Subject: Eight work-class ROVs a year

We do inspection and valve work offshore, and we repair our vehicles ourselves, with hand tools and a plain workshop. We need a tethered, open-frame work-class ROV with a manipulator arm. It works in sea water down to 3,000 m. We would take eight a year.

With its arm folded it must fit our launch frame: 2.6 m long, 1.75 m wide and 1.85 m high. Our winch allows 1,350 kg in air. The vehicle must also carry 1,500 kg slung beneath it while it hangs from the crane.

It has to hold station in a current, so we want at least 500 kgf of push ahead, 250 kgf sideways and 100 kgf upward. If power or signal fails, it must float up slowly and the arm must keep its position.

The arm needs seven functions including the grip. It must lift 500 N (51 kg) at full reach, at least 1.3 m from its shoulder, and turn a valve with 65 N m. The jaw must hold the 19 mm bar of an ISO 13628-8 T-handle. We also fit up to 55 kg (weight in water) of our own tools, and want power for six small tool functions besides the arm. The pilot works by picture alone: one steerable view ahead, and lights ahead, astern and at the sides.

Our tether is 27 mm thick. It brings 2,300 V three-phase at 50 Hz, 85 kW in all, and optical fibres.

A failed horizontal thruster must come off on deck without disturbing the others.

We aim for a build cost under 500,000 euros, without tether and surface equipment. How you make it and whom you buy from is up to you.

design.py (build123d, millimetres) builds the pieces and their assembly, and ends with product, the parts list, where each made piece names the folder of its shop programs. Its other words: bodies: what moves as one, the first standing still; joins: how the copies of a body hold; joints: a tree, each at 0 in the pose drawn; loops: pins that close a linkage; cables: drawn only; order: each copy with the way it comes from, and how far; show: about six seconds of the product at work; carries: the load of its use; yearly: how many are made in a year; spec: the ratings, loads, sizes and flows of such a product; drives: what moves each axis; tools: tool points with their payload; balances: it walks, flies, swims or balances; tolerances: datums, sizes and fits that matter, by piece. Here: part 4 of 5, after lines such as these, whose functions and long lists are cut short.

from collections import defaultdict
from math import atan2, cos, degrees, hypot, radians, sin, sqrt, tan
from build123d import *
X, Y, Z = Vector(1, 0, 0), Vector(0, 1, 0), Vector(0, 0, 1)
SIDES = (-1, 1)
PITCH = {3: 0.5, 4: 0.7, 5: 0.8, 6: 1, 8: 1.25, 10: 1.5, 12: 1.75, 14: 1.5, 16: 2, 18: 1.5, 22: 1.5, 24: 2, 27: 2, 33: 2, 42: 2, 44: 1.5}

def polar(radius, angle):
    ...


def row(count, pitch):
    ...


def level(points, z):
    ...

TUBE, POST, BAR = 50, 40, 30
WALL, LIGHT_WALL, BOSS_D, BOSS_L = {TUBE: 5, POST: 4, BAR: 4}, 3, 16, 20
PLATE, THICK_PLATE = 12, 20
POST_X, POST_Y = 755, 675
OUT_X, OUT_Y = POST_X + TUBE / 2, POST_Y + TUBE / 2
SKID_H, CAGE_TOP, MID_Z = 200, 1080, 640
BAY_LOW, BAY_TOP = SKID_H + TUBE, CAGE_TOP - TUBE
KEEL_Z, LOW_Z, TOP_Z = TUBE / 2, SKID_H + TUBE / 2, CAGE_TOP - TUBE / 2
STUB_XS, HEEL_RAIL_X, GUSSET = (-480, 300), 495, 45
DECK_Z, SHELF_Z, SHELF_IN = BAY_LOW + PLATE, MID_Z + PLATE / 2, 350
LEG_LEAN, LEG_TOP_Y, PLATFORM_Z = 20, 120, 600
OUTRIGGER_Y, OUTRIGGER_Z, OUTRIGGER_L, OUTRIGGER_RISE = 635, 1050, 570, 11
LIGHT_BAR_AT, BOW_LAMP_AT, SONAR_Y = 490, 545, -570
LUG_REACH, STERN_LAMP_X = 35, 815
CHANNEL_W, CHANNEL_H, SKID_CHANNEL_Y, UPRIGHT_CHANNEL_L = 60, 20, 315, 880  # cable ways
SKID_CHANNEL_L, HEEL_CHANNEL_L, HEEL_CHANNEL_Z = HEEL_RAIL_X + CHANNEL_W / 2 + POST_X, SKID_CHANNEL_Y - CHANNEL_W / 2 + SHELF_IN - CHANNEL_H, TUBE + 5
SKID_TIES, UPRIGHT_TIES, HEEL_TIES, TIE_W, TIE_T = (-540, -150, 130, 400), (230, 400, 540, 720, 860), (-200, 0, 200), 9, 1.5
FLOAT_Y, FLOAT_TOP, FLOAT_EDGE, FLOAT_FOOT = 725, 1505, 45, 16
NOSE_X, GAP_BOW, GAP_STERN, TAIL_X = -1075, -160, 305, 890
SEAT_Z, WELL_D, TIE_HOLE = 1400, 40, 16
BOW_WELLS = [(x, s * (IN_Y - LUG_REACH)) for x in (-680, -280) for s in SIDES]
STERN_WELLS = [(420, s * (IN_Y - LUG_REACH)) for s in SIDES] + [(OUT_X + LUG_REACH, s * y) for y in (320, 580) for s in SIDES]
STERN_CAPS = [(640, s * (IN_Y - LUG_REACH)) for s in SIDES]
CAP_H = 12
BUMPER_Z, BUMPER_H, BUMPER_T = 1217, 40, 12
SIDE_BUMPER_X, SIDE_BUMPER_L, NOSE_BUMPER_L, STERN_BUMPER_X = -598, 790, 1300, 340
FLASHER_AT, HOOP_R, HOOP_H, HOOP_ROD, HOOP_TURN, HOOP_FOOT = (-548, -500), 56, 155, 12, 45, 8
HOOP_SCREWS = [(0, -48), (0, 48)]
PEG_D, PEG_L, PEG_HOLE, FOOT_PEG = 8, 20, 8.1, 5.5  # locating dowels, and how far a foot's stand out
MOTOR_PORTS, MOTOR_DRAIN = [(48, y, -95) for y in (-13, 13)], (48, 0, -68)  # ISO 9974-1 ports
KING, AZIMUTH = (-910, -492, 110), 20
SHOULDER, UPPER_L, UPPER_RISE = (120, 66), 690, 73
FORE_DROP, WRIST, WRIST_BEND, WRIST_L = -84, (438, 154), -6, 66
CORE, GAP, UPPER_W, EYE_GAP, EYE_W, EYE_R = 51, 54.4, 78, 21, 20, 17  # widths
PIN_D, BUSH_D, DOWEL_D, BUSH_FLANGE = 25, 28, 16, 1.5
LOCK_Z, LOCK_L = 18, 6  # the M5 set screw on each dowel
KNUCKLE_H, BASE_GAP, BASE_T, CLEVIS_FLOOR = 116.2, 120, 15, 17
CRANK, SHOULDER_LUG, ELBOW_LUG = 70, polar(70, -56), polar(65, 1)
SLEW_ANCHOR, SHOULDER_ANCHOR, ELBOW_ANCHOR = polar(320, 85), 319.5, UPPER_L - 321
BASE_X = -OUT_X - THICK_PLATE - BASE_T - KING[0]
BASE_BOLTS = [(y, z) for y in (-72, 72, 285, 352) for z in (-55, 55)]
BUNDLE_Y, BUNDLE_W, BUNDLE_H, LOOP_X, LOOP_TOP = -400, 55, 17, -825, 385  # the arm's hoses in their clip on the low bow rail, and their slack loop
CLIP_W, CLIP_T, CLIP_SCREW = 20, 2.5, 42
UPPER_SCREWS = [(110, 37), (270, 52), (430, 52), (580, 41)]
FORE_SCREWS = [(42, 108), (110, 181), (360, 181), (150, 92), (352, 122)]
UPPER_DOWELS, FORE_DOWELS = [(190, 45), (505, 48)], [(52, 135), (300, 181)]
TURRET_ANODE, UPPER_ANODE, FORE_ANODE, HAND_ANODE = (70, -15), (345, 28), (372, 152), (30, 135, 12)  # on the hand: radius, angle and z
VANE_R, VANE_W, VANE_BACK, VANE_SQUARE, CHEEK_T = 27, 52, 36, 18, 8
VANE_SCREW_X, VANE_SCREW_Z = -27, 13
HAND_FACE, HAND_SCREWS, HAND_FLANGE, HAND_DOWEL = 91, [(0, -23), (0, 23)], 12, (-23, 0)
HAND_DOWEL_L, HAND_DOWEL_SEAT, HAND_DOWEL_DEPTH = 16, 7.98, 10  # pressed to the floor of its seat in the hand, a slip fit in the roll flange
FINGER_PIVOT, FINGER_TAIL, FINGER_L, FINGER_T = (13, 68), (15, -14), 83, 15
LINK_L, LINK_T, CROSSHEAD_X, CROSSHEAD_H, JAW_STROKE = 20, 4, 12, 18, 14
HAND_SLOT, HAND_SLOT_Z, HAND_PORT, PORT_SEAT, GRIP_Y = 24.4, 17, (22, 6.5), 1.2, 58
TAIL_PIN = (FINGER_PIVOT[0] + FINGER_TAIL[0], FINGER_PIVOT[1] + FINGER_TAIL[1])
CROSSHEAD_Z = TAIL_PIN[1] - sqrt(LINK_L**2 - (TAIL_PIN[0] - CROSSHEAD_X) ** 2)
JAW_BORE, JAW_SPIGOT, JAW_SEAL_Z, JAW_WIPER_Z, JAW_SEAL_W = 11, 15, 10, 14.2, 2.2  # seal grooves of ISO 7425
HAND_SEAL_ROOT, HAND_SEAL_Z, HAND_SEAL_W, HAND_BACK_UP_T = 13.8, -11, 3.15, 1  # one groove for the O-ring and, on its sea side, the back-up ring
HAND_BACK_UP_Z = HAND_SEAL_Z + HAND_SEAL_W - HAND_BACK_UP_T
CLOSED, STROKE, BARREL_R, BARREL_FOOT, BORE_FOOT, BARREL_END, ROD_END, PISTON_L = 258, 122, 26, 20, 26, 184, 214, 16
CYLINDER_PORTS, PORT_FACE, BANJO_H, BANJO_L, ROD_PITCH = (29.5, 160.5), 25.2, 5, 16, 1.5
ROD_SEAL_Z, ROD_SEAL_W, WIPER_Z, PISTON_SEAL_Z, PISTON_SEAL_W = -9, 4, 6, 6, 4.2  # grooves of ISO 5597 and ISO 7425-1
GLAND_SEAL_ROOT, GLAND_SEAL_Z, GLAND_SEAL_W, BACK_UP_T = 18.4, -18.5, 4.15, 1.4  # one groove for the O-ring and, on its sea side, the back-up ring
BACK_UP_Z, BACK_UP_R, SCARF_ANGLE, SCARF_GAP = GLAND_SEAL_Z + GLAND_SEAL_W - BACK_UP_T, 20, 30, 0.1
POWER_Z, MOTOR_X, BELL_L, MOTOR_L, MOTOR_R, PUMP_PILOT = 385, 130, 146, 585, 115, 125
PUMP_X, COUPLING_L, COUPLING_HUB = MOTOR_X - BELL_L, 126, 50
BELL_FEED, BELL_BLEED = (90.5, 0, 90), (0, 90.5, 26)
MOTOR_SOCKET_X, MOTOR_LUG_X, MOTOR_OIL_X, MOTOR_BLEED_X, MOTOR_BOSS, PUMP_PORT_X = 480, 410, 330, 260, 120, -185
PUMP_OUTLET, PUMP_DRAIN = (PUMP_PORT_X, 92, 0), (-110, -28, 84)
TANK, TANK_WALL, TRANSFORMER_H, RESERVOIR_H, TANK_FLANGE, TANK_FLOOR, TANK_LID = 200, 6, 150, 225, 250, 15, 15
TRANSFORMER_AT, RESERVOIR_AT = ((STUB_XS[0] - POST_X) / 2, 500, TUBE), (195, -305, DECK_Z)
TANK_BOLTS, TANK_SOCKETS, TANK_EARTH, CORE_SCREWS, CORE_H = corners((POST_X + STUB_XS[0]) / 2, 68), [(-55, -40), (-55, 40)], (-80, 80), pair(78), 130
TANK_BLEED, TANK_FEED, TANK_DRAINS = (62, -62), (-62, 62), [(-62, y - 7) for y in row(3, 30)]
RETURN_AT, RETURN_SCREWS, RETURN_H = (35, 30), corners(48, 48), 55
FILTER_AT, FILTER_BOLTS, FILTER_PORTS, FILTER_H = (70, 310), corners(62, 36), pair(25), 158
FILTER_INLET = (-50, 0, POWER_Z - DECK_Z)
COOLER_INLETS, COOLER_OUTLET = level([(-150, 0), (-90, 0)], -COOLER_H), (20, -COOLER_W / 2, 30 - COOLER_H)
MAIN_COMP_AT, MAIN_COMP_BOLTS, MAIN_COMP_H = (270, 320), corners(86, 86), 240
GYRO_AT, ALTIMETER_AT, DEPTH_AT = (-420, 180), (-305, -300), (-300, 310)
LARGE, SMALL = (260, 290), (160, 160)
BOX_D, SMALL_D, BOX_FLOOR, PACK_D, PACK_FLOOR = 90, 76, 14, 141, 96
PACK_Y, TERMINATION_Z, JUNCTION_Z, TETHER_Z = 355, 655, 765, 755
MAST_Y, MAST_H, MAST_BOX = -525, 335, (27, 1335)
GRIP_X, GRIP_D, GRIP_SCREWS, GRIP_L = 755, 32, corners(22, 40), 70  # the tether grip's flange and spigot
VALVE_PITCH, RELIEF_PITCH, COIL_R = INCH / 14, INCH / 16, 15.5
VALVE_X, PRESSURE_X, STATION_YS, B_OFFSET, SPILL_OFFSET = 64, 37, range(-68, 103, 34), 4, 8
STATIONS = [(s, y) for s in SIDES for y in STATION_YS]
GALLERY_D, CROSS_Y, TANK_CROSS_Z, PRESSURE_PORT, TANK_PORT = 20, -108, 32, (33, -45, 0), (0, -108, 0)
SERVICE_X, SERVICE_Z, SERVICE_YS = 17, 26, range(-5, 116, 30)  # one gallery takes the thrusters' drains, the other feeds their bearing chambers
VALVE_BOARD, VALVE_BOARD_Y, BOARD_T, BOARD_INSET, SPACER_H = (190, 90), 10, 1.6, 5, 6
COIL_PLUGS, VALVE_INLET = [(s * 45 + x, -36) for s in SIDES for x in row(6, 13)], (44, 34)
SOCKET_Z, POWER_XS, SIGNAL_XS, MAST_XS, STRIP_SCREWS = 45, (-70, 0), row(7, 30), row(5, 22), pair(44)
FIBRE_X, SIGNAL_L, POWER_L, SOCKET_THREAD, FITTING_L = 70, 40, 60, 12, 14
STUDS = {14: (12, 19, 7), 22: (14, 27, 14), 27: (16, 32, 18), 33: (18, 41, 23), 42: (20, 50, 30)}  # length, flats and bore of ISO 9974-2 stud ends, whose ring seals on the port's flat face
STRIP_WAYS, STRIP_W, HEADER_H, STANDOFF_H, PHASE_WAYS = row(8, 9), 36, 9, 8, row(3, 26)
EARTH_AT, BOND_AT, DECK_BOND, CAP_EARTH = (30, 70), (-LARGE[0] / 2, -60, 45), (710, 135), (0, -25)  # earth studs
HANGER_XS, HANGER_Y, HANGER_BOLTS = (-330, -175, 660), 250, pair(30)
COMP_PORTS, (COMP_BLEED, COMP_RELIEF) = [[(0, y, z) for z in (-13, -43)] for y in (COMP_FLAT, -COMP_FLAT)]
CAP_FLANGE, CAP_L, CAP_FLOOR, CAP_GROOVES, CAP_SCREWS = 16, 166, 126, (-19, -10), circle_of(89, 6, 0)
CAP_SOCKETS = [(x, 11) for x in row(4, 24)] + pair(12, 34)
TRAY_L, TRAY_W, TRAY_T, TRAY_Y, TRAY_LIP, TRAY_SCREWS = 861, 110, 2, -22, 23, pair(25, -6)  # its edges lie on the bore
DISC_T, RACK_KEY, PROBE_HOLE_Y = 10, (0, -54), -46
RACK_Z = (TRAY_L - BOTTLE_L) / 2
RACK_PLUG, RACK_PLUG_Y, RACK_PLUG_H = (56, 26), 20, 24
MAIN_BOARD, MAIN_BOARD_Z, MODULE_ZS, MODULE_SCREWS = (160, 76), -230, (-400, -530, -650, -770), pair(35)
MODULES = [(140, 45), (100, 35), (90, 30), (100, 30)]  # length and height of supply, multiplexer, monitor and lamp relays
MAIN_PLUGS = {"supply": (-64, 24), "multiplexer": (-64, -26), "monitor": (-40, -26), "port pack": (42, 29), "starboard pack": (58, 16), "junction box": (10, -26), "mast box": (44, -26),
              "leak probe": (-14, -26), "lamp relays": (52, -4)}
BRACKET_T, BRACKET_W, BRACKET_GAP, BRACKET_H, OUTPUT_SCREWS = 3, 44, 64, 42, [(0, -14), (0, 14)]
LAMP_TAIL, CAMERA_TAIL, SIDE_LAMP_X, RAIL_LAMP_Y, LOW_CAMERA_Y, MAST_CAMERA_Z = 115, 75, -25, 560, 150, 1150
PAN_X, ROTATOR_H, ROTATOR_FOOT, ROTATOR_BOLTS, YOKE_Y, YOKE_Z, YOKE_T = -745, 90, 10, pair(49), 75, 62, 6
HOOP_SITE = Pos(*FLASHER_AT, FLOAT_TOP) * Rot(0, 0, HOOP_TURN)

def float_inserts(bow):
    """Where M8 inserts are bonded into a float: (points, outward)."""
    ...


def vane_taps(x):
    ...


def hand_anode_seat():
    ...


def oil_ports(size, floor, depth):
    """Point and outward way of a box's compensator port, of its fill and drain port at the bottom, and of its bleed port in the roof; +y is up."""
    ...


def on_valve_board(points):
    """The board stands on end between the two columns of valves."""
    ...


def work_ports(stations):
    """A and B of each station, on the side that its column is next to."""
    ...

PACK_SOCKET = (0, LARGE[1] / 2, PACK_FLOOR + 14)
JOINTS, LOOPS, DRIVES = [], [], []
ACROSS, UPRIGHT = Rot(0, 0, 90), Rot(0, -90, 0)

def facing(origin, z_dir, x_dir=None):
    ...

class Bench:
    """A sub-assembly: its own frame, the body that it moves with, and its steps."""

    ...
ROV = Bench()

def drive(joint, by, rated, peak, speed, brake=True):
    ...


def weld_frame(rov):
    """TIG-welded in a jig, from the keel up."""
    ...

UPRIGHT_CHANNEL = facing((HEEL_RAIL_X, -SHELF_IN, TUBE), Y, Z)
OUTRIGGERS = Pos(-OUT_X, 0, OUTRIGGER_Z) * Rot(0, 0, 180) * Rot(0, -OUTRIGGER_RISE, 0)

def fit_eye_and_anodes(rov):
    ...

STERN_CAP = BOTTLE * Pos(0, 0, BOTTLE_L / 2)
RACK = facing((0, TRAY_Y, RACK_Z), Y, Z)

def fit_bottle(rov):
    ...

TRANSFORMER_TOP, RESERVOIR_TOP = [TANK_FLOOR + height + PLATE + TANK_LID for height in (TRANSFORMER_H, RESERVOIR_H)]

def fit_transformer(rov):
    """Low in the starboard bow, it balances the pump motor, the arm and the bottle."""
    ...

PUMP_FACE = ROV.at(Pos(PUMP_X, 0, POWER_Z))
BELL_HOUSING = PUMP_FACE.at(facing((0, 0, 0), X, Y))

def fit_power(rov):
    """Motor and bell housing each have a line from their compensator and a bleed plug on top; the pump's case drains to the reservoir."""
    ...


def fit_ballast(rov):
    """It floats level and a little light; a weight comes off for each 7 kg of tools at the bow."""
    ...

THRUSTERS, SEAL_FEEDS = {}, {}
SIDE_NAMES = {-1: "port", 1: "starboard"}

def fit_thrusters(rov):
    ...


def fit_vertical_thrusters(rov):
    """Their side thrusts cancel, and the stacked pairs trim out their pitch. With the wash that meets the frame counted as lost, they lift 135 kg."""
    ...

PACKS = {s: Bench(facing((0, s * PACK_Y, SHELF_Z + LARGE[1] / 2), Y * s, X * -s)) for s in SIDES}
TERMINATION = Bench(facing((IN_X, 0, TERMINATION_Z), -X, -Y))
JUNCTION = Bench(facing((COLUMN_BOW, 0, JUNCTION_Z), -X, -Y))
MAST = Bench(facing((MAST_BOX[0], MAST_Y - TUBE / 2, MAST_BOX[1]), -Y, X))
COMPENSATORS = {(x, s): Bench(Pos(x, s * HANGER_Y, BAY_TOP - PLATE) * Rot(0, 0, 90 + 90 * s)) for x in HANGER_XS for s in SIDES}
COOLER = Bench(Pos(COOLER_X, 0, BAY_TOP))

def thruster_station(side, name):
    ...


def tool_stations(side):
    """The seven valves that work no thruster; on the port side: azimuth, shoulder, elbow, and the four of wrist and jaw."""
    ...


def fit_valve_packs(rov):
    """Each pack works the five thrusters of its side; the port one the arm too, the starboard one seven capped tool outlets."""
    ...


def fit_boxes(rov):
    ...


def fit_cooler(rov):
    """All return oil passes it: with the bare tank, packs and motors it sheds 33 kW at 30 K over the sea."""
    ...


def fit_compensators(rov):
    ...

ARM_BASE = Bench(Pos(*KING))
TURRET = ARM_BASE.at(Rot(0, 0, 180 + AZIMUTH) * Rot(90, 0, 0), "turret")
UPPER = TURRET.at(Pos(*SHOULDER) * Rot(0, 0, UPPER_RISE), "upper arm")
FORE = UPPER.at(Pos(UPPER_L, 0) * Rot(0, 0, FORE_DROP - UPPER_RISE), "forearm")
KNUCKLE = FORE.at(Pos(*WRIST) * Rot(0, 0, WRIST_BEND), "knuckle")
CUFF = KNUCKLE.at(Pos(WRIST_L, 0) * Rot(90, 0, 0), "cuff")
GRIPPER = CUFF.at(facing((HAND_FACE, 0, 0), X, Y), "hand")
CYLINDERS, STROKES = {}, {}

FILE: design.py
def build_cylinder(name, on, anchor, works, lug_at, pin_axis, hoses_from):
    """Piston, gland and eye go on the rod, and the rod into the barrel. The cylinder turns the hinge of its name."""
    along = (lug_at - anchor).normalized()
    out = (lug_at - anchor).length - CLOSED
    unit = Bench(facing(anchor, along, pin_axis.cross(along)), name + " barrel")
    barrel = unit.put("Cylinder barrel")
    unit.put("Eye bush", facing((0, -EYE_W / 2, 0), Y), Y * 50, press=barrel)
    unit.move([unit.copy("Banjo", facing((PORT_FACE, 0, z), X, Z * hoses_from)) for z in CYLINDER_PORTS], X * 30)
    ram = unit.aside(Pos(0, 0, out), name + " rod")
    rod = ram.put("Piston rod")
    piston = ram.put("Piston", Pos(0, 0, BORE_FOOT), Z * -40, glue=rod)  # anaerobic sealant locks and seals the thread
    ram.put("Piston seal", Pos(0, 0, BORE_FOOT + PISTON_SEAL_Z), Z * -40)
    unit.take(name + " ram", ram, Z * 200)
    gland = unit.aside(Pos(0, 0, BARREL_END))
    gland.put("Cylinder gland")
    gland.put("Gland back-up ring", Pos(0, 0, BACK_UP_Z), Z * -30)
    gland.put("Gland seal", Pos(0, 0, (GLAND_SEAL_Z + BACK_UP_Z) / 2), Z * -30)
    gland.put("Rod seal", Pos(0, 0, ROD_SEAL_Z), Z * 40)
    gland.put("Rod wiper", Pos(0, 0, WIPER_Z), Z * 30)
    unit.take(name + " gland", gland, Z * 220)
    eye = unit.at(facing((0, 0, CLOSED + out), Y, Z), ram.body)
    head = eye.put("Rod eye", Pos(), X * 40, glue=rod)
    eye.put("Eye bush", Pos(0, 0, -EYE_W / 2), Z * 50, press=head)
    unit.joint(name + " anchor", on, unit.body, axis=Y, range=[-25, 25])
    unit.joint(name + " stroke", unit.body, ram.body, (0, 0, BARREL_END), kind="slide", range=[-out, STROKE - out])
    LOOPS.append({"between": [ram.body, works], "at": lug_at, "axis": pin_axis})
    rated, peak = (8000, 8800) if name == "azimuth" else (22000, 26400)  # 40 mm bore at 175 and 210 bar; the azimuth's reliefs open at 70
    drive(name + " stroke", [barrel, piston], rated, peak, 35)  # it lifts by pushing
    hinge = next(joint for joint in JOINTS if joint["name"] == name)
    swing = Axis((0, 0, 0), hinge["axis"] * (1 if hinge["moves"] == works else -1))
    STROKES[name] = lambda angle: round((hinge["at"] + (lug_at - hinge["at"]).rotate(swing, angle) - anchor).length - CLOSED - out, 1)
    CYLINDERS[name] = unit
    return unit


def arm_at(**angles):
    """The cylinders' strokes for the given angles of their hinges."""
    return {name + " stroke": STROKES[name](angle) for name, angle in angles.items()}


def fit_pin(link, piece, half):
    """A plain pin, kept by a washer and a screw at each end."""
    link.put(piece, Pos(0, 0, half), Z * -(2 * half + 20))
    for s in SIDES:
        link.screw("Wide washer", [(0, 0, s * half)], Z * s, 20)
        link.screw("Button screw M10x16", [(0, 0, s * (half + 2.5))], Z * s, 20)


def lock_dowels(link, centres, out, *onward, d=DOWEL_D):
    """A set screw on each dowel, which is a light drive fit in its reamed seats."""
    link.screw("Set screw M5x6", [Vector(p) + out * (d / 2 + LOCK_L) for p in centres], out, 20, *onward)


def fit_bushes(link, half, seats):
    for s, seat in zip(SIDES, seats):
        link.put("Flanged bush", facing((0, 0, s * half), Z * s), Z * s * 40, press=seat)


def fit_starboard_half(link, piece, dowels, anode):
    """The lined bushes insulate each link, so each has its own anode."""
    half = link.put(piece)
    link.move([link.copy("Locating dowel", Pos(x, y, -PEG_L / 2), press=half) for x, y in dowels], Z * -30)
    link.screw("Link anode", [anode], Z)
    return half


def build_arm():
    base = ARM_BASE
    back = base.put("Base plate", facing((BASE_X, 0, 0), X, Y))
    for z in (-BASE_GAP / 2 - THICK_PLATE, BASE_GAP / 2):
        base.put("King lug", Pos(0, 0, z), X * -60, weld=back)
    for z in (-EYE_GAP / 2 - BASE_T, EYE_GAP / 2):
        base.put("Anchor lug", Pos(*SLEW_ANCHOR, z), X * -60, weld=back)

    # Azimuth: the turret turns on the king pin, pushed by its crank
    base.joint("azimuth", "frame", "turret", range=[-60 - AZIMUTH, 60 - AZIMUTH])
    unit = TURRET.aside()
    turret = unit.put("Turret")
    fit_bushes(unit.at(Rot(90, 0, 0)), KNUCKLE_H / 2, [turret] * 2)
    fit_bushes(unit.at(Pos(*SHOULDER)), CORE / 2, [turret] * 2)
    unit.screw("Link anode", [(*TURRET_ANODE, CORE / 2)], Z)
    cylinder = build_cylinder("azimuth", "frame", base.point(*SLEW_ANCHOR), "turret", TURRET.point(-CRANK, 0), -Z, -1)
    unit.take("azimuth cylinder", cylinder, X * -100)
    unit.put("Cylinder pin", facing((-CRANK, -25, 0), Y), Y * 100)
    lock_dowels(unit, [(-CRANK, LOCK_Z, 0)], -X)
    base.take("turret", unit, X * -200)
    fit_pin(base.at(Rot(180, 0, 0)), "King pin", BASE_GAP / 2 + THICK_PLATE)
    base.put("Cylinder pin", Pos(*SLEW_ANCHOR, -25), Z * 120)
    lock_dowels(base, [(*SLEW_ANCHOR, s * LOCK_Z) for s in SIDES], -X)

    # Shoulder and elbow: both cylinders lie between the upper arm's halves
    UPPER.joint("shoulder", "turret", "upper arm", range=[-30 - UPPER_RISE, 90 - UPPER_RISE])
    FORE.joint("elbow", "upper arm", "forearm", range=[-11.2, 128.8])
    shoulder_lug = TURRET.at(Pos(*SHOULDER) * Pos(*SHOULDER_LUG))
    link = UPPER.aside()
    fit_starboard_half(link, "Starboard upper arm", UPPER_DOWELS, (*UPPER_ANODE, UPPER_W / 2))
    for name, x, works, lug_at, axis in (("shoulder", SHOULDER_ANCHOR, "turret", shoulder_lug.point(0, 0), -Z), ("elbow", ELBOW_ANCHOR, "forearm", FORE.point(*ELBOW_LUG), Z)):
        unit = build_cylinder(name, "upper arm", UPPER.point(x, 0), works, lug_at, UPPER.way(axis), -axis.Z)
        link.take(name + " cylinder", unit, Z * -80)
    link.put("Port upper arm", Pos(), Z * -80)
    link.screw("Screw M8x45", level(UPPER_SCREWS, 9 - UPPER_W / 2), -Z)
    link.move([link.copy("Anchor pin", Pos(x, 0, -35)) for x in (SHOULDER_ANCHOR, ELBOW_ANCHOR)], Z * -100)
    lock_dowels(link, [(x, 0, LOCK_Z) for x in (SHOULDER_ANCHOR, ELBOW_ANCHOR)], -Y)
    TURRET.take("upper arm", link, X * 200)
    fit_pin(UPPER, "Joint pin", UPPER_W / 2)
    shoulder_lug.put("Cylinder pin", Pos(0, 0, -25), Z * -80)
    lock_dowels(shoulder_lug, [(0, 0, LOCK_Z)], X, Y * -200)

    link = FORE.aside()
    halves = [fit_starboard_half(link, "Starboard forearm", FORE_DOWELS, (*FORE_ANODE, CORE / 2)), link.put("Port forearm", Pos(), Z * -60)]
    link.screw("Screw M8x30", level(FORE_SCREWS, 9 - CORE / 2), -Z)
    fit_bushes(link, CORE / 2, halves[::-1])
    FORE.take("forearm", link, Y * 200)
    fit_pin(UPPER.at(Pos(UPPER_L, 0)), "Joint pin", UPPER_W / 2)
    FORE.put("Cylinder pin", Pos(*ELBOW_LUG, -25), Z * -80)
    lock_dowels(FORE, [(*ELBOW_LUG, LOCK_Z)], X, X * 100, Z * 100)
    build_wrist()
    build_gripper()


def build_wrist():
    """Each actuator's square shaft ends carry two cheeks, which are screwed to the next case."""
    def vane(name, case_at, shaft_at, limits):
        parts = [case_at.copy("Vane actuator"), shaft_at.copy("Vane shaft")]
        case_at.move(parts, X * 80)
        shaft_at.joint(name, case_at.body, shaft_at.body, range=limits)
        drive(name, parts, 150, 180, 45)  # at 175 and 210 bar; it holds 197 N m before its reliefs open

    def cheeks(link):
        for s in SIDES:
            link.put("Wrist cheek", facing((0, 0, s * VANE_R), Z * s, X), Z * s * 40)

    def cheek_screws(link):
        for s in SIDES:
            link.screw("Sunk screw M8x16", [(WRIST_L + VANE_SCREW_X, y, s * (VANE_R + CHEEK_T)) for y in row(2, 2 * VANE_SCREW_Z)], Z * s)

    lips = FORE.at(Pos(*WRIST))
    vane("wrist pitch", lips, KNUCKLE, [-50 - WRIST_BEND, 50 - WRIST_BEND])
    for points, way in vane_taps(VANE_SCREW_X):
        lips.screw("Sunk screw M8x20", [Vector(p) - way * 10 for p in points], -way)
    cheeks(KNUCKLE)
    vane("wrist yaw", CUFF.at(Pos(), "knuckle"), CUFF, [-50, 50])
    cheek_screws(KNUCKLE)
    cheeks(CUFF)
    parts = [CUFF.copy("Roll motor", Rot(90, 0, 0)), GRIPPER.copy("Roll flange")]
    CUFF.move(parts, X * 80)
    cheek_screws(CUFF)
    GRIPPER.joint("wrist roll", "cuff", "hand")
    drive("wrist roll", parts, 75, 90, 180)


def build_gripper():
    """The piston pushes the crosshead forward; the toggle links spread the fingers' tails and shut the jaw."""
    unit, linkage = GRIPPER.aside(), GRIPPER.aside(Rot(90, 0, 0))
    GRIPPER.joint("jaw", "hand", "jaw piston", kind="slide", range=[-JAW_STROKE, 0])
    crosshead = linkage.put("Crosshead", Pos(0, CROSSHEAD_Z), body="jaw piston")
    lean, inner = degrees(atan2(TAIL_PIN[1] - CROSSHEAD_Z, TAIL_PIN[0] - CROSSHEAD_X)), FINGER_T / 2 + 0.2
    for k in (1, 2):
        half = linkage.at(Rot(0, 180 * k, 0))
        half.put("Link bush", Pos(CROSSHEAD_X, CROSSHEAD_Z, -FINGER_T / 2), Z * 30, body="jaw piston", press=crosshead)
        knuckle = half.at(Pos(*FINGER_PIVOT, -FINGER_T / 2), f"finger {k}")
        finger = knuckle.put("Finger", Pos(), Y * 40)
        knuckle.put("Finger bush", Pos(), Z * 30, press=finger)
        knuckle.put("Link bush", Pos(*FINGER_TAIL), Z * 30, press=finger)
        toggle = half.at(Pos(CROSSHEAD_X, CROSSHEAD_Z) * Rot(0, 0, lean), f"toggle {k}")
        plates = [toggle.put("Jaw link", facing((0, 0, s * inner), Z * s, X), Z * s * 30) for s in SIDES]
        toggle.move([toggle.copy("Link pin", Pos(x, 0, -12), press=plates) for x in (0, LINK_L)], Z * 40)  # the hand's slot keeps them in
        half.joint(f"finger {k}", "hand", f"finger {k}", FINGER_PIVOT, -Z, range=[0, 40])
        toggle.joint(f"toggle {k}", "jaw piston", toggle.body, range=[0, 45])
        LOOPS.append({"between": [toggle.body, f"finger {k}"], "at": half.point(*TAIL_PIN), "axis": half.way(Z)})
    hand = unit.put("Hand")
    unit.put("Hand dowel", Pos(*HAND_DOWEL, HAND_DOWEL_DEPTH - HAND_DOWEL_L), Z * -30, press=hand)  # the anvil stands in the hand's slot
    unit.put("Hand back-up ring", Pos(0, 0, HAND_BACK_UP_Z), Z * -30)
    unit.put("Hand seal", Pos(0, 0, (HAND_SEAL_Z + HAND_BACK_UP_Z) / 2), Z * -30)
    unit.put("Jaw wiper", Pos(0, 0, JAW_WIPER_Z), Z * 80)
    unit.put("Jaw rod seal", Pos(0, 0, JAW_SEAL_Z), Z * -50)
    seat, out = hand_anode_seat()
    unit.screw("Link anode", [seat], out)
    unit.screw("Screw M8x20", level(HAND_SCREWS, HAND_FLANGE), Z, 100)  # they stay in the hand, and a key reaches them with the jaw open
    unit.take("jaw linkage", linkage, X * 100)
    piston = unit.aside(body="jaw piston")
    ram = piston.put("Jaw piston")
    piston.put("Jaw piston seal", Pos(), Z * -30)
    unit.take("jaw piston", piston, Z * -80)
    for s in SIDES:
        unit.move([unit.copy("Finger spacer", facing((s * FINGER_PIVOT[0], t * inner, FINGER_PIVOT[1]), Y * t)) for t in SIDES], Z * 8, X * s * 60)
    unit.put("Expander plug", facing((31.5, 0, HAND_PORT[1]), -X), X * 30, press=hand)
    unit.move([unit.copy("Finger pin", facing((s * FINGER_PIVOT[0], -25, FINGER_PIVOT[1]), Y)) for s in SIDES], Y * 70)
    for s in SIDES:
        lock_dowels(unit, [(s * FINGER_PIVOT[0], LOCK_Z, FINGER_PIVOT[1])], X * s, d=10)
    unit.put("Port seal", Pos(HAND_PORT[0], 0, PORT_SEAT / 2), Z * -30)
    GRIPPER.take("gripper", unit, Z * 50)
    drive("jaw", [hand, ram], 6650, 7980, 8)  # 22 mm bore at 175 and 210 bar: over 1.9 kN on a 19 mm bar; it opens with 60 per cent of the force


def fit_arm(rov):
    build_arm()
    rov.take("arm", ARM_BASE, X * -700)
    for s, bolts in zip(SIDES, (BASE_BOLTS[:2], BASE_BOLTS[2:])):
        for piece, x in (("Washer M16", BASE_X), ("Screw M16x35", BASE_X - 3)):
            rov.at(ARM_BASE.frame).screw(piece, [(x, y, z) for y, z in bolts], -X, 45, *([Y * -50, Z * 200] if s < 0 else []))
    clip = rov.at(Pos(-POST_X, BUNDLE_Y, SKID_H))
    clip.put("Bundle clip", Pos(), Z * 60)
    clip.screw("Button screw M8x12", [(0, CLIP_SCREW, CLIP_T)], Z)


OPTICS = {}
PAN = ROV.at(Pos(PAN_X, 0, PLATFORM_Z))
TILT = PAN.at(facing((0, YOKE_Y, ROTATOR_H + YOKE_Z), -Y, X), "pan head")


def fit_optic(name, piece, seat, dip=0, on_rotator=False):
    """A bracket on seat's z = 0; the lamp or camera in it looks along y, dipped toward z."""
    seat.put("Swivel bracket", Pos(), Z * 40)
    if on_rotator:
        seat.screw("Button screw M6x12", level(OUTPUT_SCREWS, BRACKET_T), Z)
    else:
        seat.screw("Button screw M8x12", [(0, 0, BRACKET_T)], Z)
    place = Pos(0, 0, BRACKET_H) * Rot(dip - 90, 0, 0)
    seat.at(place).put(piece, Pos(), Z * 160, Z * 150)
    for s in SIDES:
        seat.screw("Button screw M6x12", [(s * (BRACKET_GAP / 2 + BRACKET_T), 0, BRACKET_H)], X * s, 15)
    OPTICS[name] = seat.at(place * Pos(0, 0, -(LAMP_TAIL if piece == "Lamp" else CAMERA_TAIL)))


def fit_optics(rov):
    for s, side in SIDE_NAMES.items():
        fit_optic(side + " bow lamp", "Lamp", rov.at(OUTRIGGERS * Pos(BOW_LAMP_AT, -s * OUTRIGGER_Y, BAR / 2) * Rot(0, 0, -90)), -12)
        fit_optic(side + " rail lamp", "Lamp", rov.at(facing((-POST_X, s * RAIL_LAMP_Y, BAY_TOP), -Z, -Y)), 12)
        fit_optic(side + " side lamp", "Lamp", rov.at(facing((SIDE_LAMP_X, s * OUT_Y, TOP_Z), Y * s, X * s)))
    fit_optic("stern lamp", "Lamp", rov.at(facing((STERN_LAMP_X, 0, BAY_TOP), -Z, Y)))
    fit_optic("low camera", "Camera", rov.at(facing((-POST_X, LOW_CAMERA_Y, SKID_H), Z, Y)))
    fit_optic("mast camera", "Camera", rov.at(facing((TUBE / 2, MAST_Y, MAST_CAMERA_Z), X, -Y) * Rot(0, 0, -30)))
    bar = rov.at(OUTRIGGERS * Pos(LIGHT_BAR_AT, -SONAR_Y, 0))
    bar.put("Sonar", Pos(0, 0, BAR / 2), Z * 100)
    bar.screw("Screw M8x16", [(0, 0, BAR / 2 - WALL[BAR])], -Z)

    for name, seat, moves, limits in (("pan", PAN, "pan head", [-90, 90]), ("tilt", TILT, "tilt head", [-60, 60])):
        parts = [seat.copy("Rotator"), seat.copy("Rotator output", Rot(0, 0, 0 if seat is PAN else 90), moves)]
        seat.move(parts, Z * 60)
        seat.screw("Screw M6x16", level(ROTATOR_BOLTS, ROTATOR_FOOT), Z, 100)
        seat.joint(name, seat.body, moves, (0, 0, ROTATOR_H - 20), range=limits)
        drive(name, parts, 14, 20, 30)
        if seat is PAN:
            PAN.put("Camera yoke", Pos(0, 0, ROTATOR_H), Z * 40, body=moves)
            PAN.screw("Screw M6x16", level(OUTPUT_SCREWS, ROTATOR_H + YOKE_T), Z, body=moves)
    fit_optic("main camera", "Camera", TILT.at(Pos(0, 0, ROTATOR_H) * Rot(0, 0, 90), "tilt head"), on_rotator=True)


def fit_floats(rov):
    for end, bow in (("Bow", True), ("Stern", False)):
        unit = Bench()
        unit.put(f"{end} float")
        if bow:
            for s in SIDES:
                unit.put("Side bumper", facing((SIDE_BUMPER_X, s * FLOAT_Y, BUMPER_Z), Y * s, X), Y * s * 50)
            unit.put("Nose bumper", facing((NOSE_X, 0, BUMPER_Z), -X, Y), X * -50)
            guard = Bench(HOOP_SITE)
            foot = guard.put("Hoop foot")
            guard.put("Guard hoop", Pos(), Z * 50, weld=foot)
            guard.put("Flasher", Pos(0, 0, HOOP_FOOT), Z * 9, Y * 120)
            unit.take("flasher", guard, Z * 50)
            unit.at(HOOP_SITE).screw("Screw M8x35", level(HOOP_SCREWS, HOOP_FOOT), Z)
        else:
            unit.put("Stern bumper", Pos(), X * 600)
        for points, out in float_inserts(bow)[:3]:
            unit.screw("Sunk screw M8x40", [Vector(p) + out * BUMPER_T for p in points], out)
        rov.take(f"{end.lower()} float", unit, Z * 500)
    rov.screw("Rod M12x360", level(BOW_WELLS + STERN_WELLS, CAGE_TOP - THICK_PLATE + 360), Z, 500)
    rov.screw("Float washer", level(BOW_WELLS + STERN_WELLS, SEAT_Z), Z, 150)
    rov.screw("Lock nut M12", level(BOW_WELLS + STERN_WELLS, SEAT_Z + 3), Z, 150)
    rov.screw("Rod M12x457", level(STERN_CAPS, FLOAT_TOP + CAP_H), Z, 500)
    rov.screw("Float cap", level(STERN_CAPS, FLOAT_TOP), Z)


def tie_cables(rov):
    places = {"Skid channel-1": [Pos(x, SKID_CHANNEL_Y, TUBE) for x in SKID_TIES],
              "Heel channel-1": [Pos(HEEL_RAIL_X, y, HEEL_CHANNEL_Z) * ACROSS for y in HEEL_TIES],
              "Upright channel-1": [UPRIGHT_CHANNEL * Pos(along, 0, 0) for along in UPRIGHT_TIES]}
    rov.steps.append({"put": [rov.copy("Channel tie", place, tie=channel) for channel in places for place in places[channel]], "in_place": "tied"})


for stage in (weld_frame, fit_eye_and_anodes, fit_bottle, fit_transformer, fit_thrusters, fit_valve_packs, fit_power, fit_boxes, fit_cooler, fit_compensators, fit_arm, fit_optics, fit_vertical_thrusters,
              tie_cables, fit_floats, fit_ballast):
    stage(ROV)


# ---------------------------------------------------------------- tether, cables and hoses

CABLES = []
HOSE, OIL_LINE, LEAD = "black rubber", "#b9a25a plastic", "grey plastic"
PHASES, EARTH = ("brown plastic", "black plastic", "grey plastic"), "green plastic"


def lay(d, *way, finish=HOSE):
    """A cable through corner points, each (x, y, z) on the frame or (body, point); every corner is as round as its legs allow."""
    bodies, points = zip(*[(p[0], Vector(p[1])) if isinstance(p[0], str) else ("frame", Vector(p)) for p in way])
    legs = [b - a for a, b in zip(points, points[1:])]
    ways = [leg.normalized() for leg in legs]
    turns = [1e-3, *(tan(radians(a.get_angle(b)) / 2) + 1e-3 for a, b in zip(ways, ways[1:])), 1e-3]
    room = [0.98 * leg.length / (turns[k] + turns[k + 1]) for k, leg in enumerate(legs)]
    through = [[bodies[0], points[0], ways[0]]]
    for k in range(1, len(legs)):
        reach = turns[k] * min(room[k - 1], room[k], 25 * d)
        through += [[bodies[k], points[k] + way * length, way] for way, length in ((ways[k - 1], -reach), (ways[k], reach))]
    through.append([bodies[-1], points[-1], ways[-1]])
    kept = through[:1] + [b for a, b in zip(through, through[1:-1]) if min((b[1] - a[1]).length, (b[1] - points[-1]).length) > d] + through[-1:]
    CABLES.append({"d": d, "finish": finish, "through": kept})


def on(bench, *point):
    return bench.body, bench.point(*point)


def port(bench, point, out, length=60):
    """A port or plug, and the straight that leaves it."""
    return [on(bench, *point), on(bench, *(Vector(point) + out * length))]


def into(*args):
    return port(*args)[::-1]


def fitting(bench, point, out, length):
    """The same for a hose, which begins at its fitting's tip."""
    return port(bench, Vector(point) + out * FITTING_L, out, length - FITTING_L)


def onto(*args):
    return fitting(*args)[::-1]


# For lines A and B, the case drain and the bearing oil: the straight out of the pack, the corners on the starboard side, and the straight into the thruster
THRUSTER_RUNS = {
    "bow upper": [(40, (-300, 355, 845), (-455, 305, 805), 40), (45, (-340, 340, 855), (-415, 305, 840), 40), (45, (-370, 265, 805), 40), (45, (-380, 335, 725), 40)],
    "bow lower": [(100, (-205, 485, 720), (-205, 435, 580), (-410, 240, 460), 40), (65, (-195, 470, 715), (-255, 350, 545), (-455, 215, 460), 40),
                  (90, (-300, 270, 585), 40), (40, (-395, 310, 470), (-470, 400, 350), 40)],
    "vertical": [(70, 70), (75, 105), (45, (180, 325, 980), 50), (40, (235, 310, 1075), 40)],
    "stern upper": [(40, 40), (40, 40), (40, (90, 315, 860), 40), (70, (200, 320, 760), (380, 455, 720), 40)],
    "stern lower": [(70, (275, 465, 580), (330, 515, 410), 40), (40, (345, 460, 555), (340, 505, 455), 40),
                    (45, (205, 335, 790), (280, 410, 680), (450, 430, 445), 40), (45, (155, 340, 710), (225, 435, 620), (370, 535, 300), 40)],
}


def lay_thruster_hoses(s):
    pack = PACKS[s]
    for name, y in zip(("bow lower", "stern lower", "bow upper", "stern upper", "vertical"), SERVICE_YS):
        station, thruster = thruster_station(s, name), f"{SIDE_NAMES[s]} {name}"
        motor = THRUSTERS[thruster]
        starts = [(p, X * station[0]) for p in work_ports([station])] + [((t * s * SERVICE_X, y, 0), -Z) for t in SIDES]
        ends = [(motor, p, X) for p in (*sorted(MOTOR_PORTS, key=lambda p: motor.point(*p).Z), MOTOR_DRAIN)] + [SEAL_FEEDS[thruster]]
        for d, start, end, (out, *via, back) in zip((14, 14, 8, 8), starts, ends, THRUSTER_RUNS[name]):
            lay(d, *fitting(pack, *start, out), *[(u, s * v, w) for u, v, w in via], *onto(*end, back), finish=OIL_LINE if end is ends[-1] else HOSE)


def service_mouth(side, gallery, rise):
    """On top of a pack: gallery -1 takes the drains, 1 feeds the thrusters' bearings."""
    return fitting(PACKS[side], (gallery * side * SERVICE_X, LARGE[1] / 2, SERVICE_Z), Y, rise)

def lay_supply_hoses():
    """Pump, pressure filter, both packs, cooler and return filter; the drains and the main compensator go to the reservoir's lid."""
    lid, head = ROV.at(Pos(*RESERVOIR_AT) * Pos(0, 0, RESERVOIR_TOP)), ROV.at(Pos(*FILTER_AT, DECK_Z))
    feeds = level(FILTER_PORTS, FILTER_H)
    lay(38, *fitting(PUMP_FACE, PUMP_OUTLET, Y, 94), (PUMP_X + PUMP_PORT_X, FILTER_AT[1], POWER_Z), *onto(head, FILTER_INLET, -X, 94))
    lay(30, *fitting(head, feeds[0], Z, 50), (5, 205, 625), *onto(PACKS[1], PRESSURE_PORT, -Z, 75))
    lay(30, *fitting(head, feeds[1], Z, 80), (60, -10, 635), *onto(PACKS[-1], PRESSURE_PORT, -Z, 65))
    lay(34, *fitting(PACKS[-1], TANK_PORT, -Z, 155), *onto(COOLER, COOLER_INLETS[0], -Z, 85))
    lay(34, *fitting(PACKS[1], TANK_PORT, -Z, 40), *onto(COOLER, COOLER_INLETS[1], -Z, 105))
    lay(42, *fitting(COOLER, COOLER_OUTLET, -Y, 100), on(lid, *RETURN_AT, COOLER.point(*COOLER_OUTLET).Z - lid.frame.position.Z), *onto(lid, (*RETURN_AT, RETURN_H), Z, 100))
    lay(20, *fitting(ROV, (*MAIN_COMP_AT, DECK_Z + MAIN_COMP_H), Z, 75), *onto(lid, TANK_FEED, Z, 85))
    lay(14, *fitting(PUMP_FACE, PUMP_DRAIN, -Y, 150), (45, -285, 595), *onto(lid, TANK_DRAINS[1], Z, 55))
    lay(10, *service_mouth(-1, -1, 45), (80, -260, 990), (125, -330, 630), *onto(lid, TANK_DRAINS[0], Z, 40))
    lay(10, *service_mouth(1, -1, 55), (60, 240, 955), (110, -110, 735), *onto(lid, TANK_DRAINS[2], Z, 40))


def lay_compensator_lines():
    """No circuit holds more than 7 L, which shrinks by 0.27 L at 3,000 m and 25 K colder."""
    def line(x, s, outlet, reach, *way):
        lay(8, *fitting(COMPENSATORS[HANGER_XS[x], s], COMP_PORTS[outlet], Y, reach), *way, finish=OIL_LINE)

    def inlet(box, size, floor, depth, reach):
        return onto(box, *oil_ports(size, floor, depth)[0], reach)

    line(0, -1, 0, 40, (-255, -140, 985), (-250, -375, 995), (135, -555, 1020), (150, -575, 1205), *inlet(MAST, SMALL, BOX_FLOOR, SMALL_D, 45))
    line(0, -1, 1, 45, (-260, -145, 920), *inlet(JUNCTION, LARGE, BOX_FLOOR, BOX_D, 45))
    line(0, 1, 1, 50, (-490, 215, 790), (-575, 355, 620), *onto(ROV.at(Pos(*TRANSFORMER_AT)), (0, 0, TRANSFORMER_TOP), Z, 200))
    line(1, -1, 0, 40, (-120, -140, 1005), *service_mouth(-1, 1, 40)[::-1])
    line(1, -1, 1, 40, (-40, -65, 975), (-25, 185, 975), *service_mouth(1, 1, 40)[::-1])
    line(1, 1, 0, 40, (-60, 80, 1010), (20, -75, 1010), (145, -345, 965), (185, -440, 935), *inlet(PACKS[-1], LARGE, PACK_FLOOR, PACK_D, 40))
    line(1, 1, 1, 45, (-90, 155, 1010), (-95, 325, 1040), (-170, 430, 960), *inlet(PACKS[1], LARGE, PACK_FLOOR, PACK_D, 40))
    line(2, -1, 1, 45, (680, -150, 885), (690, -160, 820), *inlet(TERMINATION, LARGE, BOX_FLOOR, BOX_D, 45))
    line(2, 1, 0, 40, (525, 85, 820), *onto(ROV, (MOTOR_OIL_X, 0, POWER_Z + MOTOR_BOSS), Z, 40))
    line(2, 1, 1, 40, (450, 145, 755), (210, 140, 515), *onto(BELL_HOUSING, BELL_FEED, X, 40))


def lay_arm_hoses():
    """Two lines go to the azimuth. Twelve rise from their clip in a slack loop over the king pin, run under the upper arm's back and round the elbow pin:
    4 mm bore to the cylinders, 3 to the wrist."""
    def trunk(k):
        """Out of the pack's side into a flat bundle, two hoses high, along the shelf's edge."""
        mouth, forward = work_ports(tool_stations(-1))[k], k < 8
        a, b, reach = 8.5 * (3 - k // 2 if forward else k // 2), 8.5 * (k % 2), 42 + 8.5 * (k % 8)
        start = fitting(PACKS[-1], mouth, -X if forward else X, reach)
        return [*start, (start[1][1].X, -325 + a, 710 + b), (-330, -325 + a, 710 + b), (-560 - b, -320 + a, 590 + b), (-650 - b, -355 + a, 370 + b)]

    def shoulder(lane, z):
        y, low, top = BUNDLE_Y + z, SKID_H + CLIP_T + 4.5 + lane, LOOP_TOP + lane
        loop = [(-690 - lane, y, low), (LOOP_X + lane, y, low), (LOOP_X + lane, y, top), on(TURRET, 20 + lane, top - KING[2], z)]
        return [*loop, on(UPPER, 46 + lane, 70, z), on(UPPER, 50 + lane, 10 + lane, z), on(UPPER, 100, 13 + lane, z)]

    def banjo(name, at, way, length=14):
        return into(CYLINDERS[name], (PORT_FACE + BANJO_H, 0, at + way * BANJO_L), Z * way, length)

    def beside(name, y, *zs):
        return [on(CYLINDERS[name], 29, y, z) for z in zs]

    foot, head = CYLINDER_PORTS
    lay(8, *trunk(0), (-800, -200, 300), on(CYLINDERS["azimuth"], 32, -100, -40), *banjo("azimuth", foot, -1, 54))
    lay(8, *trunk(1), (-810, -290, 300), on(CYLINDERS["azimuth"], 32, -100, 90), *banjo("azimuth", head, -1, 54))
    lay(8, *trunk(2), *shoulder(0, 0), *banjo("shoulder", head, 1, 20))
    lay(8, *trunk(3), *shoulder(8, 0), *beside("shoulder", 9, 185, 170), *banjo("shoulder", foot, 1, 22))
    lay(8, *trunk(4), *shoulder(6, 22.5), on(UPPER, 290, 32, 22.5), *banjo("elbow", foot, -1, 35))
    lay(8, *trunk(5), *shoulder(6, -22.5), on(UPPER, 420, 28, -22.5), *banjo("elbow", head, -1, 35))
    for k in range(8):  # drawn to the wrist drives' cases, without their fittings
        lane, z = 6.2 * (k // 3), 6.2 * (k % 3 - 1)
        layer, wide, r, s = 6.2 * (k // 4), (-15, -8.6, 8.6, 15)[k % 4], 16.5 + lane, SIDES[k % 2]
        way = [*trunk(6 + k), *shoulder(layer, wide), on(UPPER, UPPER_L / 2, 38 + layer, wide), on(UPPER, 560, 25 + layer, wide), on(UPPER, 580, 14 + lane, z),
               on(UPPER, UPPER_L + r, r + 4, z), on(FORE, -18 - lane, 15 + lane, z), on(FORE, 86 - lane, 85, z), on(FORE, 94 - lane, 138 + lane, z)]
        if k >= 6:
            lay(6, *way, *into(FORE, (WRIST[0] - VANE_BACK, WRIST[1], s * 6), -X, 60))
            continue
        way += [on(FORE, 260 + lane, 138 + lane, z), on(FORE, 305, 99 + lane, z), on(FORE, 400, 99 + lane, z)]
        if k >= 4:
            lay(6, *way, *into(CUFF.at(Pos(), "knuckle"), (-30, s * 18, VANE_W / 2), Z, 24))
        else:
            lay(6, *way, on(KNUCKLE, 30, -60, z), *into(CUFF, (57 + 14 * (k // 2), s * 4, 31.8), Z, 24))


def lay_coil_leads(pack):
    """A three-core lead from each header of the board to its valve's coils; a four-core lead from the socket."""
    board, high = PACK_FLOOR + SPACER_H + BOARD_T, PACK_FLOOR + 32
    for (x, y), (s, station) in zip(on_valve_board(COIL_PLUGS), sorted(STATIONS, key=lambda p: p[::-1])):
        lay(4, *port(pack, (x, y, board), Z, high - board), on(pack, s * (VALVE_X - COIL_R), station, high), finish=LEAD)
    (x, y), = on_valve_board([(VALVE_INLET[0] + 6, VALVE_INLET[1])])
    lay(4, *port(pack, Vector(PACK_SOCKET) - Y * SOCKET_THREAD, -Y, 17), *into(pack, (x, y, board + HEADER_H), Z, 24), finish=LEAD)


def to_stud(bench, x, y, floor, rise):
    return into(bench, (x, y, floor + 1), Z, rise)


def lay_box_wires():
    """Each socket's cores go to the ways of its box's terminal strip; they are drawn as one lead to one way."""
    sockets = [(MAST, SMALL, -1, MAST_XS, STRIP_WAYS[:4:2] + STRIP_WAYS[3::2])] + [(JUNCTION, LARGE, s, SIGNAL_XS, STRIP_WAYS) for s in SIDES]
    for box, size, s, xs, ways in sockets:
        for x, way in zip(xs, ways):
            lay(4, *port(box, (x, s * (size[1] / 2 - SOCKET_THREAD), SOCKET_Z), Y * -s, 18), *into(box, (way, s * STRIP_W / 2, BOX_FLOOR + 27), Y * s, 12), finish=LEAD)


def lay_power_wires():
    """Three phases from the tether to the block and on to the motor's socket, two to the transformer's; every earth to a stud."""
    def tether(k, rise):
        return port(TERMINATION, (row(5, 5)[k], TETHER_Z - TERMINATION_Z, BOX_FLOOR), Z, rise)

    def socket(x, dx=0, dz=0):
        return port(TERMINATION, (x + dx, LARGE[1] / 2 - SOCKET_THREAD, SOCKET_Z + dz), -Y, 25)

    for k, (way, colour) in enumerate(zip(PHASE_WAYS, PHASES)):
        lay(4, *tether(k, 15), *into(TERMINATION, (way, STRIP_W / 2, BOX_FLOOR + 15), Y, 20), finish=colour)
        for x, dx in list(zip(POWER_XS, row(2, 8)))[:1 if k == 2 else 2]:
            lay(4, *socket(x, 6 * (k - 1), 4), *into(TERMINATION, (way + dx, STRIP_W / 2, BOX_FLOOR + 27), Y, 20), finish=colour)
    lay(2, *tether(4, 22), *socket(FIBRE_X)[::-1], finish="orange plastic")
    for start, turn in zip((tether(3, 22), *[socket(x, 0, -4) for x in POWER_XS]), (60, 180, 120)):
        lay(4, *start, *to_stud(TERMINATION.at(Pos(*EARTH_AT)), *polar(6.5, turn), BOX_FLOOR, 22), finish=EARTH)
    lay(4, *port(TERMINATION, Vector(BOND_AT) + (-1, -6.5, 0), -X, 22), *to_stud(ROV.at(Pos(*DECK_BOND)), 0, -6.5, DECK_Z, 120), finish=EARTH)
    tank = ROV.at(Pos(*TRANSFORMER_AT))
    for (x, y), turn in zip(TANK_SOCKETS, (-90, 0)):
        for dy, colour in zip(row(2, 6), PHASES):
            lay(4, on(tank, x + 2, y + dy, TANK_FLOOR + CORE_H), on(tank, x + 2, y + dy, TRANSFORMER_TOP - SOCKET_THREAD), finish=colour)
        lay(4, *port(tank, (x - 3, y, TRANSFORMER_TOP - SOCKET_THREAD), -Z, 24), *to_stud(tank.at(Pos(*TANK_EARTH)), *polar(6.5, turn), TANK_FLOOR, CORE_H + 10), finish=EARTH)


def lay_rack_wires():
    """From the cap's sockets in a slack coil to the rack's plug; from its socket and the board's headers to the modules."""
    cap, rack, (supply, multiplexer, monitor, relays) = ROV.at(STERN_CAP), ROV.at(STERN_CAP * RACK), MODULE_ZS
    pins = [(x, RACK_PLUG_Y + y) for y in row(2, 12) for x in row(6, 8)]

    def pin(k, length):
        return port(rack, (0, pins[k][0], pins[k][1] - TRAY_Y), -X, length)

    def header(name, rise):
        return port(rack, (MAIN_BOARD_Z + MAIN_PLUGS[name][0] + 3, MAIN_PLUGS[name][1], STANDOFF_H + BOARD_T + HEADER_H), Z, rise)

    def top(middle, x, y):
        height = TRAY_T + MODULES[MODULE_ZS.index(middle)][1]
        return into(rack, (middle + x, y, height), Z, 66 - height)

    for (x, y), (plug_x, _), start in zip(CAP_SOCKETS, pins, (240, 300, 0, 60, 180, 120)):
        coil = [on(cap, *polar(52, start + 90 * k), CAP_FLOOR - 30 - 11 * k) for k in range(7)]
        lay(4, *port(cap, (x, y, CAP_L - SOCKET_THREAD), -Z, 44), *coil, *into(cap, (plug_x, RACK_PLUG_Y, RACK_Z + DISC_T + RACK_PLUG_H), Z, 16), finish=LEAD)
    runs = [pin(6, 5) + top(supply, 55, -14), header("supply", 26) + top(supply, 55, 24), header("multiplexer", 29) + top(multiplexer, 30, -26), header("monitor", 44) + top(monitor, 20, -20),
            top(supply, -55, 24)[::-1] + top(monitor, 20, 24), top(supply, -55, 14)[::-1] + top(relays, 30, 16), header("lamp relays", 63) + top(relays, 30, -8)]
    runs += [pin(k, 60) + header(name, 20)[::-1] for k, name in ((0, "mast box"), (1, "junction box"), (4, "starboard pack"), (5, "port pack"))]
    runs += [pin(k, 60) + [on(rack, -300, pins[k][0], 56)] + top(multiplexer, x, pins[k][0]) for k, x in ((2, 30), (3, 30), (7, 10), (10, 10), (11, -10))]  # fibre, and the pairs of packs and boxes
    runs += [pin(k, 60) + [on(rack, -300, pins[k][0], 72)] + top(relays, 0, pins[k][0]) for k in (8, 9)]  # the lamp circuits
    for run in runs:
        lay(4, *run, finish=LEAD)
    lay(2, *header("leak probe", 14), on(rack, MAIN_BOARD_Z, PROBE_HOLE_Y, 32), *into(rack, (MAIN_BOARD_Z, -5, -16), -Y, 41), finish=LEAD)
    lay(4, *port(cap, (CAP_SOCKETS[0][0], CAP_SOCKETS[0][1] - 4.2, CAP_L - SOCKET_THREAD), -Z, 45), *into(cap, (CAP_EARTH[0] - 6.5, CAP_EARTH[1], CAP_FLOOR - 1), -Z, 16), finish=EARTH)


def lay_cables():
    top = LARGE[1] / 2
    lay(27, (GRIP_X + GRIP_L, 0, TETHER_Z), (1230, 0, TETHER_Z), (1610, 0, 1250), (1690, 0, 1950))
    lay(20, *port(TERMINATION, (POWER_XS[0], top + POWER_L, SOCKET_Z), Y, 90), *into(ROV, (MOTOR_SOCKET_X, 0, POWER_Z + MOTOR_BOSS + POWER_L), Z, 385))
    transformer = ROV.at(Pos(*TRANSFORMER_AT) * Pos(0, 0, TRANSFORMER_TOP))

    def bottle(k, length):
        return port(ROV.at(STERN_CAP), (*CAP_SOCKETS[k], CAP_L + SIGNAL_L), Z, length)

    def upright(lane, d):
        """Up the channel from tie to tie."""
        return [(HEEL_RAIL_X + lane, LIGHT_WALL + d / 2 + 1 - SHELF_IN, TUBE + along) for along in (UPRIGHT_TIES[0] - TIE_W, UPRIGHT_TIES[-1] + TIE_W)]

    def heel(lane, d):
        """Across to starboard in the heel's channel."""
        return [(HEEL_RAIL_X + lane, y, HEEL_CHANNEL_Z + LIGHT_WALL + d / 2) for y in (HEEL_TIES[0] - TIE_W, HEEL_TIES[-1] + TIE_W)]

    def skid(lane, d, ties=SKID_TIES):
        """Forward in the skid's channel."""
        return [(x, SKID_CHANNEL_Y + lane, TUBE + LIGHT_WALL + d / 2) for x in (ties[-1] + TIE_W, ties[0] - TIE_W)]

    def junction(k, s, length=45):
        return port(JUNCTION, (SIGNAL_XS[k], s * (top + SIGNAL_L), SOCKET_Z), Y * s, length)

    def mast(k, length):
        return port(MAST, (MAST_XS[k], -SMALL[1] / 2 - SIGNAL_L, SOCKET_Z), -Y, length)

    def optic_plug(name, length=40):
        return into(OPTICS[name], (0, 0, 0), -Z, length)

    pack_socket = Vector(PACK_SOCKET) + Y * SIGNAL_L
    lay(14, *port(TERMINATION, (POWER_XS[1], top + POWER_L, SOCKET_Z), Y, 40), (505, -285, 965), (475, -340, 975), *upright(-19, 14)[::-1], (480, -330, 210), (485, -305, 60), *heel(-11, 14),
        (485, 240, 80), (480, 275, 90), (450, 295, 80), *skid(-15, 14), (-635, 360, 315), (-650, 370, 355), *into(transformer, (*TANK_SOCKETS[0], POWER_L), Z, 40))
    lay(10, *bottle(0, 40), (640, -470, 210), (600, -350, 210), *heel(12, 10), (505, 265, 75), (495, 310, 80), (455, 320, 70), *skid(15, 10), (-605, 370, 260), (-615, 380, 290),
        *into(transformer, (*TANK_SOCKETS[1], SIGNAL_L), Z, 40))
    lay(10, *bottle(5, 50), (595, -395, 135), (535, -290, 95), *heel(1.5, 10), (495, 270, 85), (490, 315, 100), (450, 315, 80), *skid(0, 10, SKID_TIES[1:]), (-250, 280, 115), (-365, 30, 285),
        (-250, -50, 425), *junction(6, -1)[::-1])
    lay(8, *bottle(1, 40), (570, -385, 110), (540, -330, 135), (515, -320, 190), *upright(21, 8), (515, -325, 945), (595, -200, 920), *into(TERMINATION, (FIBRE_X, top + SIGNAL_L, SOCKET_Z), Y, 40))
    lay(8, *bottle(2, 40), (580, -385, 135), (545, -305, 155), (500, -320, 225), *upright(-7, 8), (490, -350, 985), *into(PACKS[-1], pack_socket, Y, 27))
    lay(8, *bottle(3, 40), (565, -375, 175), (530, -295, 190), (510, -330, 255), *upright(12, 8), (455, -140, 925), (315, 265, 975), *into(PACKS[1], pack_socket, Y, 28))
    lay(10, *bottle(4, 60), (570, -365, 185), (530, -285, 195), (505, -320, 245), *upright(2.5, 10), (490, -335, 985), (285, -470, 1045),
        *mast(4, 110)[::-1])

    for s, side in SIDE_NAMES.items():
        lay(7, *junction(3 - 3 * s, 1), (-480, s * 90, 995), *optic_plug(side + " rail lamp"))
        lay(7, *junction(3 - s, 1), (-820, s * 30, 995), (-1080, s * 560, 1110), *optic_plug(side + " bow lamp"))
    lay(7, *junction(5, 1), (-500, -60, 995), (*FLASHER_AT, 1000), (*FLASHER_AT, CAGE_TOP), (*FLASHER_AT, FLOAT_TOP + 1))
    lay(7, *junction(3, 1), (-840, 0, 995), (-1110, -480, 1120), *into(ROV.at(OUTRIGGERS), (LIGHT_BAR_AT - 28, -SONAR_Y, 50), -X, 45))
    lay(7, *junction(1, 1, 30), (-450, 60, 960), (-620, 0, 950), (-560, -130, 860), *optic_plug("main camera", 150))  # its bight lets the head pan and tilt to both ends
    lay(7, *junction(0, -1), (-260, 130, 535), *into(ROV, (*DEPTH_AT, DECK_Z + 90), Z, 183))
    lay(7, *junction(1, -1, 30), (-230, 30, 550), (-560, 40, 520), (-590, LOW_CAMERA_Y, 330), *optic_plug("low camera", 60))
    lay(7, *junction(2, -1), (-560, 10, 535), (-640, 100, 650), *into(PAN, (0, 40, 45), Y, 50))
    lay(7, *junction(3, -1), (-520, -10, 535), (-560, 60, 760), *into(TILT, (40, 0, 40), X, 60))
    lay(7, *junction(4, -1), (-290, -30, 535), *into(ROV, (*ALTIMETER_AT, DECK_Z + 90), Z, 150))
    lay(7, *junction(5, -1, 38), *into(ROV, (*GYRO_AT, DECK_Z + 170), Z, 110))

    lay(7, *mast(0, 40), (SIDE_LAMP_X, -665, 1160), (SIDE_LAMP_X, -685, 1215), *optic_plug("port side lamp", 45))
    lay(7, *mast(1, 40), (-120, -445, 1115), (-90, 490, 1150), (-40, 685, 1215), *optic_plug("starboard side lamp", 45))
    lay(7, *mast(2, 40), (90, -545, 1220), (95, -510, 1245), *optic_plug("mast camera"))
    lay(7, *mast(3, 40), (385, -400, 995), (550, -95, 990), *optic_plug("stern lamp", 100))


for side_sign in SIDES:
    lay_thruster_hoses(side_sign)
    lay_coil_leads(PACKS[side_sign])
lay_supply_hoses()
lay_compensator_lines()
lay_arm_hoses()
lay_cables()
lay_box_wires()
lay_power_wires()
lay_rack_wires()


# ---------------------------------------------------------------- what each piece is

ALLOY, SHEET_ALLOY, STAINLESS = "aluminium 6061-T6", "aluminium 5052-H32", "stainless steel 316"
GREY, BLACK, YELLOW, STEEL, RUBBER = "#8d969c paint", "#1b1d20 paint", "#e8d21c plastic", "stainless steel", "black rubber"


def thread(d, start, end, male=False, pitch=None):
    return {"male": male, "d": d, "pitch": pitch or PITCH[d], "from": list(start), "to": list(end)}


def taps(d, points, way, depth, pitch=None):
    return [thread(d, p, Vector(p) + way * depth, pitch=pitch) for p in points]


def axial(d, start, end, male=False, pitch=None):
    return [thread(d, (0, 0, start), (0, 0, end), male, pitch)]


def made(material, finish, *names, **more):
    return {name: {"folder": name.lower().replace(" ", "_"), "material": material, "finish": finish, **more} for name in names}


def bought(what, material, finish, grams, threads=()):
    return {"bought": what, "material": material, "finish": finish, "grams": grams, **({"threads": threads} if threads else {})}


def buoyancy(bow, grams):
    inserts = [t for points, out in float_inserts(bow) for t in taps(8, points, -out, 35)]
    what = f"{'bow' if bow else 'stern'} buoyancy module from its maker: cured syntactic foam 416 kg/m3, 3,000 m, milled, polyurethane-coated, with bonded M8 inserts"
    return bought(what, "resin", YELLOW, grams, inserts)


def cartridge_valve(what, cavity, pitch, grams):
    d, length = cavity[0]
    return bought(what, STAINLESS, STEEL, grams, axial(d, 0, 3 - length, True, pitch))


def stud_end(d):
    return axial(d, 0, -STUDS[d][0], True)


PISTON_MOTOR = "hydraulic axial piston motor 10 cc, 210 bar, flange 80 B4, tang shaft"
BEARING_PAIR = "angular-contact ball bearing pair 7204 DB, 20 x 47 x 28"
VANE = "hydraulic double-vane rotary actuator 180 N m, 100 degrees"
ORBITAL = "hydraulic orbital motor 32 cc with angular-contact bearings and two-way rotary union"
SUBSEA_MOTOR = "oil-filled subsea induction motor 75 kW, 2300 V three-phase 50 Hz, 2930 rpm"
PUMP = "pressure-compensated axial piston pump 63 cc, 210 bar, 3000 rpm, with relief valve, flange 125 B4"
ROTATOR = "oil-filled subsea rotary actuator 24 V 15 W, 14 N m, with driver, brake and potentiometer"
TRUNNIONS = [t for s in SIDES for t in taps(6, [(s * BRACKET_GAP / 2, 0, 0)], X * -s, 10)]
MODULE_TAPS = taps(4, level(MODULE_SCREWS, 0), Z, 12)
STANDARDS = {"Screw": "ISO4762", "Button screw": "ISO7380", "Sunk screw": "ISO10642", "Bolt": "ISO4017", "Lock nut": "ISO7040", "Nut": "ISO4032", "Rod": "ROD", "Set screw": "ISO4026", "Washer": "ISO7089"}  # all in A4 stainless
O_RINGS = {"Motor seal": (76, 2), "Cap seal": (114.5, 3.5), "Gland seal": (36.5, 2), "Hand seal": (27, 1.5), "Grip seal": (27.5, 2.5),
           "Port seal": (4, 1.5), "Sleeve seal": (17, 1.5), "Bell seal": (121, 2), "Filter seal": (99, 3)}

PIECES = {
    **made(ALLOY, GREY, "Runner", "Rake", "Skid rail", "Stub", "Gusset", "Bow post", "Stern post", "Side rail", "Top side rail", "Cross rail", "Low bow rail", "Top bow rail", "Stringer", "Bow spine", "Stern spine",
           "Mast beam", "Boss", "Sling lug", "Ballast plate",
           "Shelf beam", "Stanchion", "Mid rail", "Brace", "Guard rail", "Stern mid rail", "Tether post", "Stern beam", "Bow bar", "Raked leg", "Outrigger", "Light bar", "Mast", "Deck", "Shelf", "Lift column",
           "Stem web", "Tether plate", "Skid channel", "Heel channel", "Upright channel", "Riser", "Lamp lug", "Camera platform", "Arm pad", "Hanger", "Saddle", "Saddle cap"),
    **made(ALLOY, GREY, "Float lug", threads=taps(12, [(LUG_REACH, 0, THICK_PLATE)], -Z, THICK_PLATE)),
    **made(ALLOY, BLACK, "Spider", "Thruster foot", "Bearing housing", "Base plate", "King lug", "Anchor lug", "Turret", "Port upper arm", "Starboard upper arm", "Port forearm", "Starboard forearm", "Hand",
           "Bell housing", "Tank floor", "Transformer wall", "Tank flange", "Transformer lid", "Reservoir wall", "Reservoir lid", "Spigot", "Termination box", "Junction box", "Mast box", "Small lid", "Compensator cap"),
    **made(ALLOY, "#666d72 paint", "Manifold", "Bottle tube", "Bottle flange", "Blind cap", "Connector cap"),
    **made(ALLOY, "aluminium", "Bearing spacer"),
    **made(SHEET_ALLOY, "aluminium", "Tray"),
    **made(SHEET_ALLOY, BLACK, "Camera yoke"),
    **made("aluminium A356", "#c9ced1 paint", "Right propeller", "Left propeller"),
    **made(STAINLESS, STEEL, "Eye cheek", "Hoop foot", "Guard hoop", "King pin", "Joint pin", "Wrist cheek", "Finger", "Jaw link", "Swivel bracket"),
    **made(STAINLESS, STEEL, "Propeller shaft", threads=axial(16, 44, 27, True)),
    **made(ALLOY, "#c9ced1 paint", "Cone nut", threads=axial(16, 0, 22)),
    **made(ALLOY, BLACK, "Float cap", threads=axial(12, 0, CAP_H)),
    **made(STAINLESS, "black paint", "Cylinder barrel", threads=axial(44, BARREL_END, 175)),
